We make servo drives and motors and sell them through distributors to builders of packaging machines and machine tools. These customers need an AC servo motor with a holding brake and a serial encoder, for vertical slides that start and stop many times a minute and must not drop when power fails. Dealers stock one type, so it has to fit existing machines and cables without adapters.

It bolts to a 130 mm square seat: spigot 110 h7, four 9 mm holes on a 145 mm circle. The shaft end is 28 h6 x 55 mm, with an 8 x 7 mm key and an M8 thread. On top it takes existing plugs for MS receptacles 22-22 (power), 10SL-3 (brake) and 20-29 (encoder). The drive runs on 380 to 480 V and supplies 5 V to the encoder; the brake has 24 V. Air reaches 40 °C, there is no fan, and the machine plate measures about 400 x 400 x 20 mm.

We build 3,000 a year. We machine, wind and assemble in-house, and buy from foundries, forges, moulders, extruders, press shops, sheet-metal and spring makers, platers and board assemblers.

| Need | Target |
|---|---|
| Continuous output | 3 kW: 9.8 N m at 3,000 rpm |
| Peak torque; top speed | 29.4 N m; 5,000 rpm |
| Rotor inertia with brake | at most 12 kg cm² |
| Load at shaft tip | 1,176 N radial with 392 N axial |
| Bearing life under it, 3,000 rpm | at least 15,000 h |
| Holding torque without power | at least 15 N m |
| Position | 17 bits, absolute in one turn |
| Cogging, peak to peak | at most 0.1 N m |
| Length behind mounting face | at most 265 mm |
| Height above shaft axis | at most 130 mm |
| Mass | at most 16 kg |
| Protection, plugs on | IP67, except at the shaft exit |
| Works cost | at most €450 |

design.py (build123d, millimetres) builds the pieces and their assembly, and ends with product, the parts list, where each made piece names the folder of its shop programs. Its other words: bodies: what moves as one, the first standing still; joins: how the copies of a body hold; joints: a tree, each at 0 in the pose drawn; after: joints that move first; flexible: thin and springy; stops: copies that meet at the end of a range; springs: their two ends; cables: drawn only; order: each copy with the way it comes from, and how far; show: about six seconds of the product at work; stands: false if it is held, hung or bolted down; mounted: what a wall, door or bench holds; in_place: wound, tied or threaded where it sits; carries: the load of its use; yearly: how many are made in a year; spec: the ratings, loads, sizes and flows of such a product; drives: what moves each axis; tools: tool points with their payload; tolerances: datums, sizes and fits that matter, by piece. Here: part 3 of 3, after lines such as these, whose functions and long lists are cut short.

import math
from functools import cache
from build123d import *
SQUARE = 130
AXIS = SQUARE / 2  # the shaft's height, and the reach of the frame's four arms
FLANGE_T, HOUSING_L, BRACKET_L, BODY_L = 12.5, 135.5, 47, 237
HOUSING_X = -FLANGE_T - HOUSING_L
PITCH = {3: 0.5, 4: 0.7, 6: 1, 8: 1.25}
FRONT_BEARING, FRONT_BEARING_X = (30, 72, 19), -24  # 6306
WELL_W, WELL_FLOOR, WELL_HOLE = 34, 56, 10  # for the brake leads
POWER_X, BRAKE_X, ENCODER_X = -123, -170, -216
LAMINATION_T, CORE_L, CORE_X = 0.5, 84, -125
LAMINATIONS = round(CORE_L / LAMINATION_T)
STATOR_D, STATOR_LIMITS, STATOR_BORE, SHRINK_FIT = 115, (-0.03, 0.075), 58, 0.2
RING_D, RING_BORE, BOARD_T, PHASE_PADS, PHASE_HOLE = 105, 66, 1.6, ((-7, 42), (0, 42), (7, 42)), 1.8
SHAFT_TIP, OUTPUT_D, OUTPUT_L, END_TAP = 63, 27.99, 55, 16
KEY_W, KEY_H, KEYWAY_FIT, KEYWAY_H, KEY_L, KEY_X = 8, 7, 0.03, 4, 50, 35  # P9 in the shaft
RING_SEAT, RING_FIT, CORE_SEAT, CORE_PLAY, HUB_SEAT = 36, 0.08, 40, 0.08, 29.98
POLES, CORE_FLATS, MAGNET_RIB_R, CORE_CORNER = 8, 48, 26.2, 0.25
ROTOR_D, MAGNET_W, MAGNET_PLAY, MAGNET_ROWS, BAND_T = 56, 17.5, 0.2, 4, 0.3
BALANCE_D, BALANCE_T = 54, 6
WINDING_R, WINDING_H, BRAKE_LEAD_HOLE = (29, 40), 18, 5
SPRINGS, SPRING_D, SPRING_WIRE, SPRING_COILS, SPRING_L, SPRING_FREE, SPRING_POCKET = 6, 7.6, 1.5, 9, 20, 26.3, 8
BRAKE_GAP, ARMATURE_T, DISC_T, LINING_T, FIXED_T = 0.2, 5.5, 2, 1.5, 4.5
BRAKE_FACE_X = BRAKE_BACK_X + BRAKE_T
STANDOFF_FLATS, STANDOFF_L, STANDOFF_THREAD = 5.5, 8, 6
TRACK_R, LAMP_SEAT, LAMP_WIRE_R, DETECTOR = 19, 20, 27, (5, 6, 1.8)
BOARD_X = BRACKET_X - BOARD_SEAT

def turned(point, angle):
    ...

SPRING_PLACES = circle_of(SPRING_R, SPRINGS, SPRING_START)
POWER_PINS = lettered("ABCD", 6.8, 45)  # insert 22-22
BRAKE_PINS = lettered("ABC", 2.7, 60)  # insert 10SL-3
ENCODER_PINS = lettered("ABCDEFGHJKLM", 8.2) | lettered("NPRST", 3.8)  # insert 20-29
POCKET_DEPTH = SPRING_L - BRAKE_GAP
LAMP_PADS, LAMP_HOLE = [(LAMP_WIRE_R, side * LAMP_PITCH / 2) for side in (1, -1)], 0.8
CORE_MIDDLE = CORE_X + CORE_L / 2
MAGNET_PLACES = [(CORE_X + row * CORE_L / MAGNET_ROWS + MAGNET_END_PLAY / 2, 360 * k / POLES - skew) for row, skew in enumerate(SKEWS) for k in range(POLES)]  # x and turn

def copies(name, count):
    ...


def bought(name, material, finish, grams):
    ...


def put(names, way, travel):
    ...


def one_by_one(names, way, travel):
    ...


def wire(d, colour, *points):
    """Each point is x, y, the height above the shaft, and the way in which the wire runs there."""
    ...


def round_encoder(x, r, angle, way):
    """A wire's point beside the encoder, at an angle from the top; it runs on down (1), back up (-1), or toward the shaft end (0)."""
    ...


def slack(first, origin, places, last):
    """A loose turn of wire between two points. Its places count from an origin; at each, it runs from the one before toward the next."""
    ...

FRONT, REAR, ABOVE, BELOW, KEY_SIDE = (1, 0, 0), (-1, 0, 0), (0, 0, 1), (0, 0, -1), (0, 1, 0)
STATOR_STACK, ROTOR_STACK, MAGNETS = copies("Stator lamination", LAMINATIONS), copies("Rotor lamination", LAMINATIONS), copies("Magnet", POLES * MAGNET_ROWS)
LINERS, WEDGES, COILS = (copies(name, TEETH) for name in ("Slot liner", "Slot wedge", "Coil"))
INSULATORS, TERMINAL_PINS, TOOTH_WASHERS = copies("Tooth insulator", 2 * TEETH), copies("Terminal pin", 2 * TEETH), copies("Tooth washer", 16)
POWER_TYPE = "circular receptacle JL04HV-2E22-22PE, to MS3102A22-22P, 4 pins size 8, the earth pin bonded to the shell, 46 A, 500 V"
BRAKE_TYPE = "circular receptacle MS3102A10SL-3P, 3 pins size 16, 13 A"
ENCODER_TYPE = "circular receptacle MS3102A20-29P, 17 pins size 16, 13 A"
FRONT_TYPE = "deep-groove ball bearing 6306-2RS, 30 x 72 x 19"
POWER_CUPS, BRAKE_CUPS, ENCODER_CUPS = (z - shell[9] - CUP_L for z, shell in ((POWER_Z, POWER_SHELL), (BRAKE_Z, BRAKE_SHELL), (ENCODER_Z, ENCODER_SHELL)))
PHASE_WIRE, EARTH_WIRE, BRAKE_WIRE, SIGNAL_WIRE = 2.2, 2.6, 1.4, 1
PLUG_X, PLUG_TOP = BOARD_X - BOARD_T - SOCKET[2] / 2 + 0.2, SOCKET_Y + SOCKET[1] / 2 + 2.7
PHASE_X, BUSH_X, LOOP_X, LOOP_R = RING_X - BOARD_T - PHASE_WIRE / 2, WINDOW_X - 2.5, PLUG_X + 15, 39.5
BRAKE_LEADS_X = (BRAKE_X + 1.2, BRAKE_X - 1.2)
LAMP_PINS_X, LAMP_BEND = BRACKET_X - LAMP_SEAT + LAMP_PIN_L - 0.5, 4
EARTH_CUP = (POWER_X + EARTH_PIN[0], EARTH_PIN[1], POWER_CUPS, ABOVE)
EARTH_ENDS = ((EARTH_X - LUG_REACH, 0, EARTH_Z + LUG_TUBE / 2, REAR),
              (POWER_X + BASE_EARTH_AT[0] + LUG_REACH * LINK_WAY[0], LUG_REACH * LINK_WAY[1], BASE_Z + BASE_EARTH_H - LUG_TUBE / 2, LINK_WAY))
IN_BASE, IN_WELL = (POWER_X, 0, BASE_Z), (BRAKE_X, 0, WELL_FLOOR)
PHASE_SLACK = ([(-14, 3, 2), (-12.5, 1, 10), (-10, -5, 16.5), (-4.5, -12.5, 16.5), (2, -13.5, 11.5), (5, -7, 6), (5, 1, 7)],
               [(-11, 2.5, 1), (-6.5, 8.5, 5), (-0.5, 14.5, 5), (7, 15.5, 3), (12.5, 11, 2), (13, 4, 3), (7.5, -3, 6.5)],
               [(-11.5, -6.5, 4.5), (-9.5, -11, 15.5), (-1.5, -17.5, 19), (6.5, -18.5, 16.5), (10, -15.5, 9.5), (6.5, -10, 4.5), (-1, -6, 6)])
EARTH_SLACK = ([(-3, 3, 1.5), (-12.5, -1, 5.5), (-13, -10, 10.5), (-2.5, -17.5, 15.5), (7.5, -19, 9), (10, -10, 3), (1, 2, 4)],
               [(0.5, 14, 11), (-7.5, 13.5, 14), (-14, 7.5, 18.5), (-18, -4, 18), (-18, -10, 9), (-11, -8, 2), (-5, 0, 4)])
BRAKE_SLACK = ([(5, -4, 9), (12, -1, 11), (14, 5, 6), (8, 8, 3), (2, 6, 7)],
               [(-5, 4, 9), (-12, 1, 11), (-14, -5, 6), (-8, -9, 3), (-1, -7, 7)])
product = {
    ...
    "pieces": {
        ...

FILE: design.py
        # Coils and band are bought as wire and tape, and wound and impregnated here
        "Coil": bought("enamelled copper wire 0.63 mm, class F, 152 turns, stator winding 400 V", "copper", "copper", 96),
        "Brake coil": bought("enamelled copper wire 0.4 mm, class F, 940 turns, 28 ohm, brake coil 24 V 20.6 W, potted in epoxy", "copper", "copper", 250),
        "Terminal pin": bought("square coil terminal pin 0.9 x 0.9 x 9, tinned phosphor bronze", "phosphor bronze", "tin", 0.06),
        "Magnet": bought("sintered neodymium magnet N38UH, bread-loaf segment 17.5 x 4 x 20.7", "neodymium", "nickel", 9.7),
        "Magnet band": bought("glass-fibre banding tape with epoxy resin", "glass fibre", "#c8b560 plastic", 8),
        "Front bearing inner": bought(FRONT_TYPE, "bearing steel 100Cr6", "bright steel", 110),
        "Front bearing outer": bought(FRONT_TYPE, "bearing steel 100Cr6", "bright steel", 240),
        "Rear bearing inner": {"bought": "BEARING 6205"},
        "Rear bearing outer": {"bought": "BEARING 6205"},
        "Spindle bearing inner": {"bought": "BEARING 688"},
        "Spindle bearing outer": {"bought": "BEARING 688"},
        "Wave washer": {**bought("wave spring washer for bearing 6205, 51.6 x 43.5 x 0.6, free height 3.9, 100 N at 2.4", "spring steel", "bright steel", 2.85), "flexible": True},
        "Spindle wave washer": {**bought("wave spring washer for bearing 625, 15.6 x 12.8 x 0.2, 20 N", "spring steel", "bright steel", 0.098), "flexible": True},
        "Circlip": {**bought("shaft circlip DIN 471 30 x 1.5, groove 28.6 x 1.6", "spring steel", "blackened spring steel", 3.158), "flexible": True},
        "Shaft seal": bought("rotary shaft seal 30 x 47 x 7, type AS, fkm", "rubber FKM", "black rubber", 15.8),
        "Front O-ring": bought("O-ring 110 x 1.5, NBR", "rubber NBR", "black rubber", 0.8),
        "Rear O-ring": bought("O-ring 113 x 1.5, NBR", "rubber NBR", "black rubber", 0.8),
        "Output key": bought("parallel key DIN6885 A 8 x 7 x 50, steel C45", "steel C45", "bright steel", 21.23),
        "Hub key": bought("parallel key DIN6885 A 8 x 7 x 18, steel C45", "steel C45", "bright steel", 7.1),
        "Core key": bought("key steel DIN6880 4 x 4, 80 long with round ends, steel C45", "steel C45", "bright steel", 9.8),
        "Code disc": bought("glass code disc 46 x 14 x 1, absolute over one turn: a track of 1024 lines and a 10-bit pseudo-random code track", "glass", "clear", 3.8),
        "Encoder lamp": bought("infrared encoder LED 850 nm, 50 mA, TO-46 with a collimating lens, beam within 3 degrees, rated to 125 C", "steel", "nickel", 0.3),
        "Photodetector": bought("optical scanning chip, absolute 17 bit over one turn: phased photodiode array behind its own slit mask, interpolator, SPI, 5 V, rated to 125 C", "plastic", "black plastic", 0.1),
        "Dust cap": bought("self-adhesive polyester dot 10 x 0.2", "PET", "black plastic", 0.02),
        "Encoder standoff": {**bought("male-female hexagon standoff M3 x 8 + 6, 5.5 across flats, brass", "brass", "brass", 1.78),
                             "threads": [{"male": True, "d": 3, "pitch": PITCH[3], "from": [0, 0, -1.5 * PITCH[3]], "to": [0, 0, -STANDOFF_THREAD]},
                                         {"male": False, "d": 3, "pitch": PITCH[3], "from": [0, 0, STANDOFF_L], "to": [0, 0, STANDOFF_L - STANDOFF_THREAD]}]},
        "Board socket": bought("board socket JST SM05B-GHS-TB, 5 ways, keyed", "plastic", "white plastic", 0.2),
        "Board plug": bought("plug JST GHR-05V-S, 5 ways, keyed", "plastic", "white plastic", 0.1),
        "Power receptacle": bought(POWER_TYPE, "aluminium", "#1d201c paint", 28),
        "Power insert": bought(POWER_TYPE, "rubber CR", "black rubber", 9),
        "Power contact": bought(POWER_TYPE, "brass", "silver", 3),
        "Power earth strap": bought(POWER_TYPE, "brass", "silver", 0.2),
        "Brake receptacle": bought(BRAKE_TYPE, "aluminium", "#1d201c paint", 7),
        "Brake insert": bought(BRAKE_TYPE, "rubber CR", "black rubber", 1.3),
        "Brake contact": bought(BRAKE_TYPE, "brass", "silver", 0.5),
        "Encoder receptacle": bought(ENCODER_TYPE, "aluminium", "#1d201c paint", 23),
        "Encoder insert": bought(ENCODER_TYPE, "rubber CR", "black rubber", 6.5),
        "Encoder contact": bought(ENCODER_TYPE, "brass", "silver", 0.6),
        "Power receptacle gasket": bought("flange gasket MS52000, shell 22", "rubber NBR", "black rubber", 1.2),
        "Brake receptacle gasket": bought("flange gasket MS52000, shell 10", "rubber NBR", "black rubber", 0.5),
        "Encoder receptacle gasket": bought("flange gasket MS52000, shell 20", "rubber NBR", "black rubber", 1),
        "Lead bush": bought("push-in rubber lead bush for a 10 mm hole, bore 6, 4.5 long", "rubber NBR", "black rubber", 0.4),
        "Phase bush": bought("push-in rubber lead bush for a 16 mm hole, bore 12, 8 long", "silicone", "black rubber", 1.2),
        "Earth lug": bought("bare ring terminal 2.5 mm2, M4", "copper, tinned", "tin", 1.2),
        "Earth screw": {"bought": "ISO7045 M4x8"},
        "Lock washer": bought("spring lock washer M6, DIN 7980, square section, 6.1 x 9.9 x 1.6", "spring steel", "blackened steel", 0.487),
        "Earth washer": bought("spring lock washer M4, DIN 7980, square section, 4.1 x 7 x 1.2", "spring steel", "zinc steel", 0.2),
        "Tooth washer": bought("serrated lock washer DIN 6798 A 3.2, 3.2 x 6 x 0.4, captive on its screw", "spring steel", "zinc steel", 0.05),
        # The machine screws below go in with thread locker; the earth screws go in dry
        "Keeper screw": {"bought": "ISO10642 M4x12"},
        "Cover screw": {"bought": "ISO4762 M4x14", "finish": "blackened steel"},
        "Brake screw": {"bought": "ISO4762 M4x10"},
        "Plate screw": {"bought": "ISO10642 M4x25"},
        "Base screw": {"bought": "ISO7045 M3x35", "finish": "zinc steel"},
        "Box screw": {"bought": "ISO7045 M3x20", "finish": "zinc steel"},
        "Receptacle screw": {"bought": "ISO7045 M3x8", "finish": "zinc steel"},
        "Encoder screw": {"bought": "ISO7045 M3x6", "finish": "zinc steel"},
        "Spindle screw": {"bought": "ISO4762 M3x40"},
        "Tether screw": {"bought": "TAPPING 2.9x6.5"},
        "Board screw": {"bought": "TAPPING 2.2x6.5"},
    },
    # The brake disc also floats along its hub
    "bodies": {
        "frame": ["Front flange-1", "Housing-1", "Rear bracket-1"],
        "rotor": ["Shaft-1", "Output key-1", "Core key-1", *ROTOR_STACK, *MAGNETS, "Magnet band-1", *copies("Balance ring", 2), "Front bearing inner-1", "Rear bearing inner-1", *copies("Circlip", 2),
                  "Hub key-1", "Brake hub-1", "Brake disc-1", *copies("Brake lining", 2), "Encoder spindle-1", "Spindle screw-1", *copies("Spindle bearing inner", 2), "Disc hub-1", "Code disc-1"],
        "armature": ["Brake armature-1"],
    },
    "joins": [
        *[[a, b, "glue"] for stack in (STATOR_STACK, ROTOR_STACK) for a, b in zip(stack, stack[1:])],  # bonding varnish
        *[[name, "Housing-1", "press"] for name in STATOR_STACK],  # the housing is heated and shrunk on
        *[[name, "Shaft-1", "glue"] for name in ROTOR_STACK],
        *[[name, STATOR_STACK[k % 2 - 1], "press"] for k, name in enumerate(INSULATORS)],
        *[[name, COILS[k // 2], "glue"] for k, name in enumerate(INSULATORS)],  # impregnating varnish
        *[[liner, name, "glue"] for group in (COILS, WEDGES) for liner, name in zip(LINERS, group)],
        *[[name, other, how] for k, name in enumerate(TERMINAL_PINS) for other, how in ((INSULATORS[1::2][k // 2], "press"), (COILS[k // 2], "solder"), ("Connection ring-1", "solder"))],
        *[[name, ROTOR_STACK[round((k // POLES + 0.5) * LAMINATIONS / MAGNET_ROWS - 0.5)], "glue"] for k, name in enumerate(MAGNETS)],
        *[[name, "Magnet band-1", "glue"] for name in MAGNETS],
        *[[name, "Shaft-1", "press"] for name in (*copies("Balance ring", 2), "Front bearing inner-1", "Rear bearing inner-1", "Output key-1", "Hub key-1", "Core key-1")],
        ["Shaft seal-1", "Front flange-1", "press"],
        ["Brake coil-1", "Brake body-1", "glue"],
        *[[name, "Brake disc-1", "glue"] for name in copies("Brake lining", 2)],
        *[[name, "Encoder spindle-1", "press"] for name in copies("Spindle bearing inner", 2)],
        ["Disc hub-1", "Encoder spindle-1", "glue"],
        ["Spindle bearing outer-1", "Encoder base-1", "glue"],
        ["Code disc-1", "Disc hub-1", "glue"],
        ["Encoder lamp-1", "Encoder base-1", "glue"],
        ["Photodetector-1", "Encoder board-1", "solder"],
        ["Dust cap-1", "Encoder board-1", "glue"],
        ["Board socket-1", "Encoder board-1", "solder"],
        ["Board plug-1", "Board socket-1", "press"],  # a latch holds it too
        *[[name, f"{kind} insert-1", "press"] for kind, pins in (("Power", POWER_PINS), ("Brake", BRAKE_PINS), ("Encoder", ENCODER_PINS)) for name in (f"{kind} receptacle-1", *copies(f"{kind} contact", len(pins)))],
        ["Power earth strap-1", "Power contact-4", "solder"],
        ["Lead bush-1", "Rear bracket-1", "press"],
        ["Phase bush-1", "Housing-1", "press"],
        ["Rating plate-1", "Housing-1", "glue"],
    ],
    "joints": [
        {"name": "brake", "type": "slide", "on": "frame", "moves": "armature", "at": [BRAKE_FACE_X + BRAKE_GAP, 0, AXIS], "axis": REAR, "range": [0, BRAKE_GAP]},
        {"name": "shaft", "type": "hinge", "on": "frame", "moves": "rotor", "at": [FRONT_BEARING_X, 0, AXIS], "axis": FRONT, "after": {"brake": BRAKE_GAP}},
    ],
    "stops": [
        {"joint": "brake", "at": 0, "between": ["Brake armature-1", "Brake lining-1"]},
        {"joint": "brake", "at": BRAKE_GAP, "between": ["Brake armature-1", "Brake body-1"]},
    ],
    "springs": [{"copy": f"Brake spring-{k + 1}", "from": ["frame", [BRAKE_FACE_X - POCKET_DEPTH, y, AXIS + z]], "to": ["armature", [BRAKE_FACE_X + BRAKE_GAP, y, AXIS + z]]} for k, (y, z) in enumerate(SPRING_PLACES)],
    # At this length the frame gives 3 kW: the hot winding makes 10.9 N m at 8.9 A and 29.8 at 28 A before its losses, and 368 V at 5,000 rpm.
    "drives": [
        {"joint": "shaft", "by": ["Coil-1", "Magnet band-1"], "rated": 9.8, "peak": 29.4, "speed": 5000 * 6, "brake": True},
    ],
    "tools": [{"on": "Shaft-1", "at": [KEY_X, 0, AXIS], "payload_kg": 120}],
    # Supply rails, all from the drive's cabinet, which holds their fuses and the motor's overload protection:
    #   400 V three-phase, 8.9 A rated, 28 A peak: power receptacle A (U, red), B (V, white), C (W, blue), three 1.5 mm2 leads, connection ring, 12 coils in star, four in parallel
    #   protective earth: power receptacle D, a strap to its shell, two 2.5 mm2 leads, a lug on the housing and one in the power base, both on bare metal
    #   24 V, 0.86 A, from a relay with a suppressor: brake receptacle A, B, two leads, brake coil
    #   5 V, 0.15 A, and the RS-485 pair: encoder receptacle H (5 V), G (0 V), C and D (the pair) and J (screen), five leads with a service loop, keyed plug, encoder board; two leads from the board to the lamp
    # Power, earth and brake leads lie in slack turns, so that each receptacle is soldered with its cups 20 mm above its base or box, and then lowered.
    # The stop button is in the cabinet: it cuts the drive and the 24 V, and the springs close the brake.
    "cables": [
        *[wire(PHASE_WIRE, colour, (PHASE_X, -y, z, ABOVE), (PHASE_X, -0.7 * y, RING_D / 2, (0.25, 0.06 * y, 1)),
               *slack((BUSH_X, -0.4 * y, AXIS - 5, (0.1, 0, 1)), IN_BASE, turn, (POWER_X + pin[0], pin[1], POWER_CUPS, ABOVE)))
          for colour, (y, z), turn, pin in zip(("red", "white", "blue"), PHASE_PADS, PHASE_SLACK, map(POWER_PINS.get, "ABC"))],
        *[wire(EARTH_WIRE, "green", *slack(end, IN_BASE, turn, EARTH_CUP)) for end, turn in zip(EARTH_ENDS, EARTH_SLACK)],
        *[wire(BRAKE_WIRE, "yellow", (x, 0, WINDING_R[1] - 0.1, ABOVE), *slack((x, 0, WELL_FLOOR, ABOVE), IN_WELL, turn, (BRAKE_X + pin[0], pin[1], BRAKE_CUPS, ABOVE)))
          for x, turn, pin in zip(BRAKE_LEADS_X, BRAKE_SLACK, map(BRAKE_PINS.get, "AB"))],
        *[wire(SIGNAL_WIRE, colour, (PLUG_X, 1.25 * k, PLUG_TOP, ABOVE),
               *[round_encoder(x, LOOP_R - 1.25 * k, angle, way) for x, angle, way in ((PLUG_X, 13, 1), (PLUG_X, 50, 1), ((PLUG_X + LOOP_X) / 2, 61, 0), (LOOP_X, 50, -1), (LOOP_X + pin[0] / 6, 28, -1))],
               (ENCODER_X + pin[0], pin[1], ENCODER_CUPS, ABOVE))
          for k, (colour, pin) in enumerate(zip(("red", "black", "light blue", "white", "green"), map(ENCODER_PINS.get, "HGCDJ")), -2)],
        *[wire(0.8, colour, *[(LAMP_PINS_X, -at, z, (0, -1, 0)) for at in (TRACK_R, r - LAMP_BEND)], (LAMP_PINS_X - LAMP_BEND, -r, z, REAR), (BOARD_X, -r, z, REAR))
          for colour, (r, z) in zip(("red", "black"), LAMP_PADS)],
    ],

    # The motor is built up on its shaft, which stands on its output end in the nest: that end takes the force that presses the rear bearing on, and no ball does.
    "order": [
        put("Shaft-1", ABOVE, 10),
        put("Balance ring-1", FRONT, 110), put("Core key-1", KEY_SIDE, 10),
        *one_by_one(ROTOR_STACK[::-1], REAR, 165),
        put("Balance ring-2", REAR, 80),
        *[put(name, (0, *turned((0, 1), turn)), 10) for name, (_, turn) in zip(MAGNETS, MAGNET_PLACES)],
        {"put": ["Magnet band-1"], "in_place": "wound"},
        put("Hub key-1", KEY_SIDE, 15), put("Brake hub-1", REAR, 70), put("Circlip-2", REAR, 50),
        {"group": "flange", "steps": [
            put("Front flange-1", ABOVE, 10),
            put(["Front bearing inner-1", "Front bearing outer-1"], REAR, 25),
            put("Bearing keeper-1", REAR, 10), put(copies("Keeper screw", 4), REAR, 20), put("Front O-ring-1", REAR, 15)]},
        put("@flange", FRONT, 95),
        put("Circlip-1", FRONT, 72), put("Shaft seal-1", FRONT, 70),
        {"group": "housing", "steps": [
            put("Housing-1", ABOVE, 10),
            {"group": "stator", "steps": [
                *one_by_one(STATOR_STACK, FRONT, 10),
                *one_by_one(LINERS, FRONT, 90),
                put(INSULATORS[::2], FRONT, 15), put(INSULATORS[1::2], REAR, 15),
                put(TERMINAL_PINS, REAR, 10),
                {"put": COILS, "in_place": "wound"},
                put(WEDGES, FRONT, 105),
                put("Connection ring-1", REAR, 10)]},
            put("@stator", REAR, 130), put("Phase bush-1", ABOVE, 15)]},
        put("@housing", REAR, 200),  # it is lowered on guides, against the magnets' pull
        {"group": "brake", "steps": [
            put("Brake body-1", ABOVE, 10),
            put("Brake coil-1", FRONT, 25), put(copies("Brake spring", SPRINGS), FRONT, 25), put(copies("Brake spacer", 3), FRONT, 10), put("Brake armature-1", FRONT, 15),
            {"group": "disc", "steps": [put("Brake disc-1", ABOVE, 10), put("Brake lining-1", REAR, 10), put("Brake lining-2", FRONT, 10)]},
            put("@disc", FRONT, 15), put("Brake plate-1", FRONT, 10), put(copies("Plate screw", 3), FRONT, 30)]},
        put("@brake", REAR, 65),  # it is closed with its disc centred on a mandrel, and is turned by hand until the flats meet
        put(["Rear bearing inner-1", "Rear bearing outer-1"], REAR, 20),
        {"group": "bracket", "steps": [put("Rear bracket-1", ABOVE, 10), put("Wave washer-1", FRONT, 65), put("Rear O-ring-1", FRONT, 10)]},
        put("@bracket", REAR, 65),
        put(copies("Brake screw", 3), REAR, 25), put(copies("Lock washer", 4), REAR, 30), put(copies("Tie bolt", 4), REAR, 210),
        put(copies("Encoder standoff", 2), REAR, 20),
        {"group": "encoder", "steps": [
            put("Encoder base-1", ABOVE, 10),
            {"group": "spindle", "steps": [put("Encoder spindle-1", ABOVE, 10), put(["Spindle bearing inner-1", "Spindle bearing outer-1"], REAR, 20)]},
            put("@spindle", FRONT, 32), put("Spindle wave washer-1", REAR, 15), put(["Spindle bearing inner-2", "Spindle bearing outer-2"], REAR, 15),
            put("Encoder lamp-1", REAR, 20), put("Disc hub-1", REAR, 10), put("Code disc-1", REAR, 10),
            {"group": "board", "steps": [put("Encoder board-1", ABOVE, 10), put("Photodetector-1", FRONT, 5), put("Board socket-1", REAR, 5)]},
            put("@board", REAR, 10), put(copies("Board screw", 3), REAR, 15), put("Encoder tether-1", REAR, 35), put(copies("Tether screw", 2), REAR, 35)]},
        put("@encoder", REAR, 20),
        put("Spindle screw-1", REAR, 50), put("Dust cap-1", REAR, 10), put(copies("Encoder screw", 2), REAR, 35), put("Board plug-1", ABOVE, 8),
        put("Cover gasket-1", REAR, 45), put("Encoder cover-1", REAR, 45), put(copies("Cover screw", 4), REAR, 55),
        put("Encoder receptacle gasket-1", ABOVE, 10), put(["Encoder receptacle-1", "Encoder insert-1", *copies("Encoder contact", len(ENCODER_PINS))], ABOVE, 20),
        put("Lead bush-1", ABOVE, 20), put("Box gasket-1", ABOVE, 10), put("Brake box-1", ABOVE, 25), put(TOOTH_WASHERS[4:8], ABOVE, 10), put(copies("Box screw", 4), ABOVE, 30),
        put("Brake receptacle gasket-1", ABOVE, 10), put(["Brake receptacle-1", "Brake insert-1", *copies("Brake contact", len(BRAKE_PINS))], ABOVE, 20),
        put(TOOTH_WASHERS[8:], ABOVE, 25), put(copies("Receptacle screw", 8), ABOVE, 30),
        *one_by_one(("Earth lug-1", "Earth washer-1", "Earth screw-1"), ABOVE, 15),
        {"group": "base", "steps": [put("Power base-1", ABOVE, 10), *one_by_one(("Earth lug-2", "Earth washer-2", "Earth screw-2"), BELOW, 25)]},
        put("Base gasket-1", ABOVE, 10), put("@base", ABOVE, 35),
        put("Power receptacle gasket-1", ABOVE, 10), put(["Power receptacle-1", "Power insert-1", "Power earth strap-1", *copies("Power contact", len(POWER_PINS))], ABOVE, 20),
        put(TOOTH_WASHERS[:4], ABOVE, 25), put(copies("Base screw", 4), ABOVE, 60),
        put("Output key-1", KEY_SIDE, 15), put("Rating plate-1", ABOVE, 10),
    ],
    "show": [
        {"move": {"brake": BRAKE_GAP}, "seconds": 0.4},
        {"move": {"shaft": 180}, "seconds": 1},
        {"move": {"shaft": -90}, "seconds": 1.2},
        {"move": {"shaft": 1080}, "seconds": 3},
        {"move": {"brake": 0}, "seconds": 0.4},
    ],
    # Housing and balance rings grow more with heat than the steel they grip, so their fits are held close
    "tolerances": {
        "Stator lamination": {"features": [{"at": [0, STATOR_D / 2, LAMINATION_T / 2], "size": STATOR_LIMITS}]},
        "Housing": {"features": [{"at": [0, 0, CORE_MIDDLE - HOUSING_X], "d": STATOR_D - SHRINK_FIT, "size": "H6"}]},
        "Balance ring": {"features": [{"at": [0, 0, BALANCE_T / 2], "d": RING_SEAT, "size": "H6"}]},
    },
    "stands": False,
    "mounted": ["Front flange-1"],
    "carries": [{"on": ["Shaft-1"], "newtons": 1176}],
    "spec": {
        "size": [BODY_L + SHAFT_TIP, SQUARE, 179],
        "grams": 14000,
        "mates": [["Front flange-1", "PCD 145"], ["Shaft-1", "M8"]],
        "volts": 400, "watts": 3000, "ip": 67,  # with the plugs on; where the shaft comes out, it keeps off dust and splashes only
        "loads": [{"on": "Shaft-1", "newtons": 1176, "way": BELOW, "at": [SHAFT_TIP, 0, AXIS]}, {"on": "Shaft-1", "newtons": 392, "way": REAR, "at": [SHAFT_TIP, 0, AXIS]},
                  {"joint": "shaft", "newton_metres": 29.4}],
    },
}
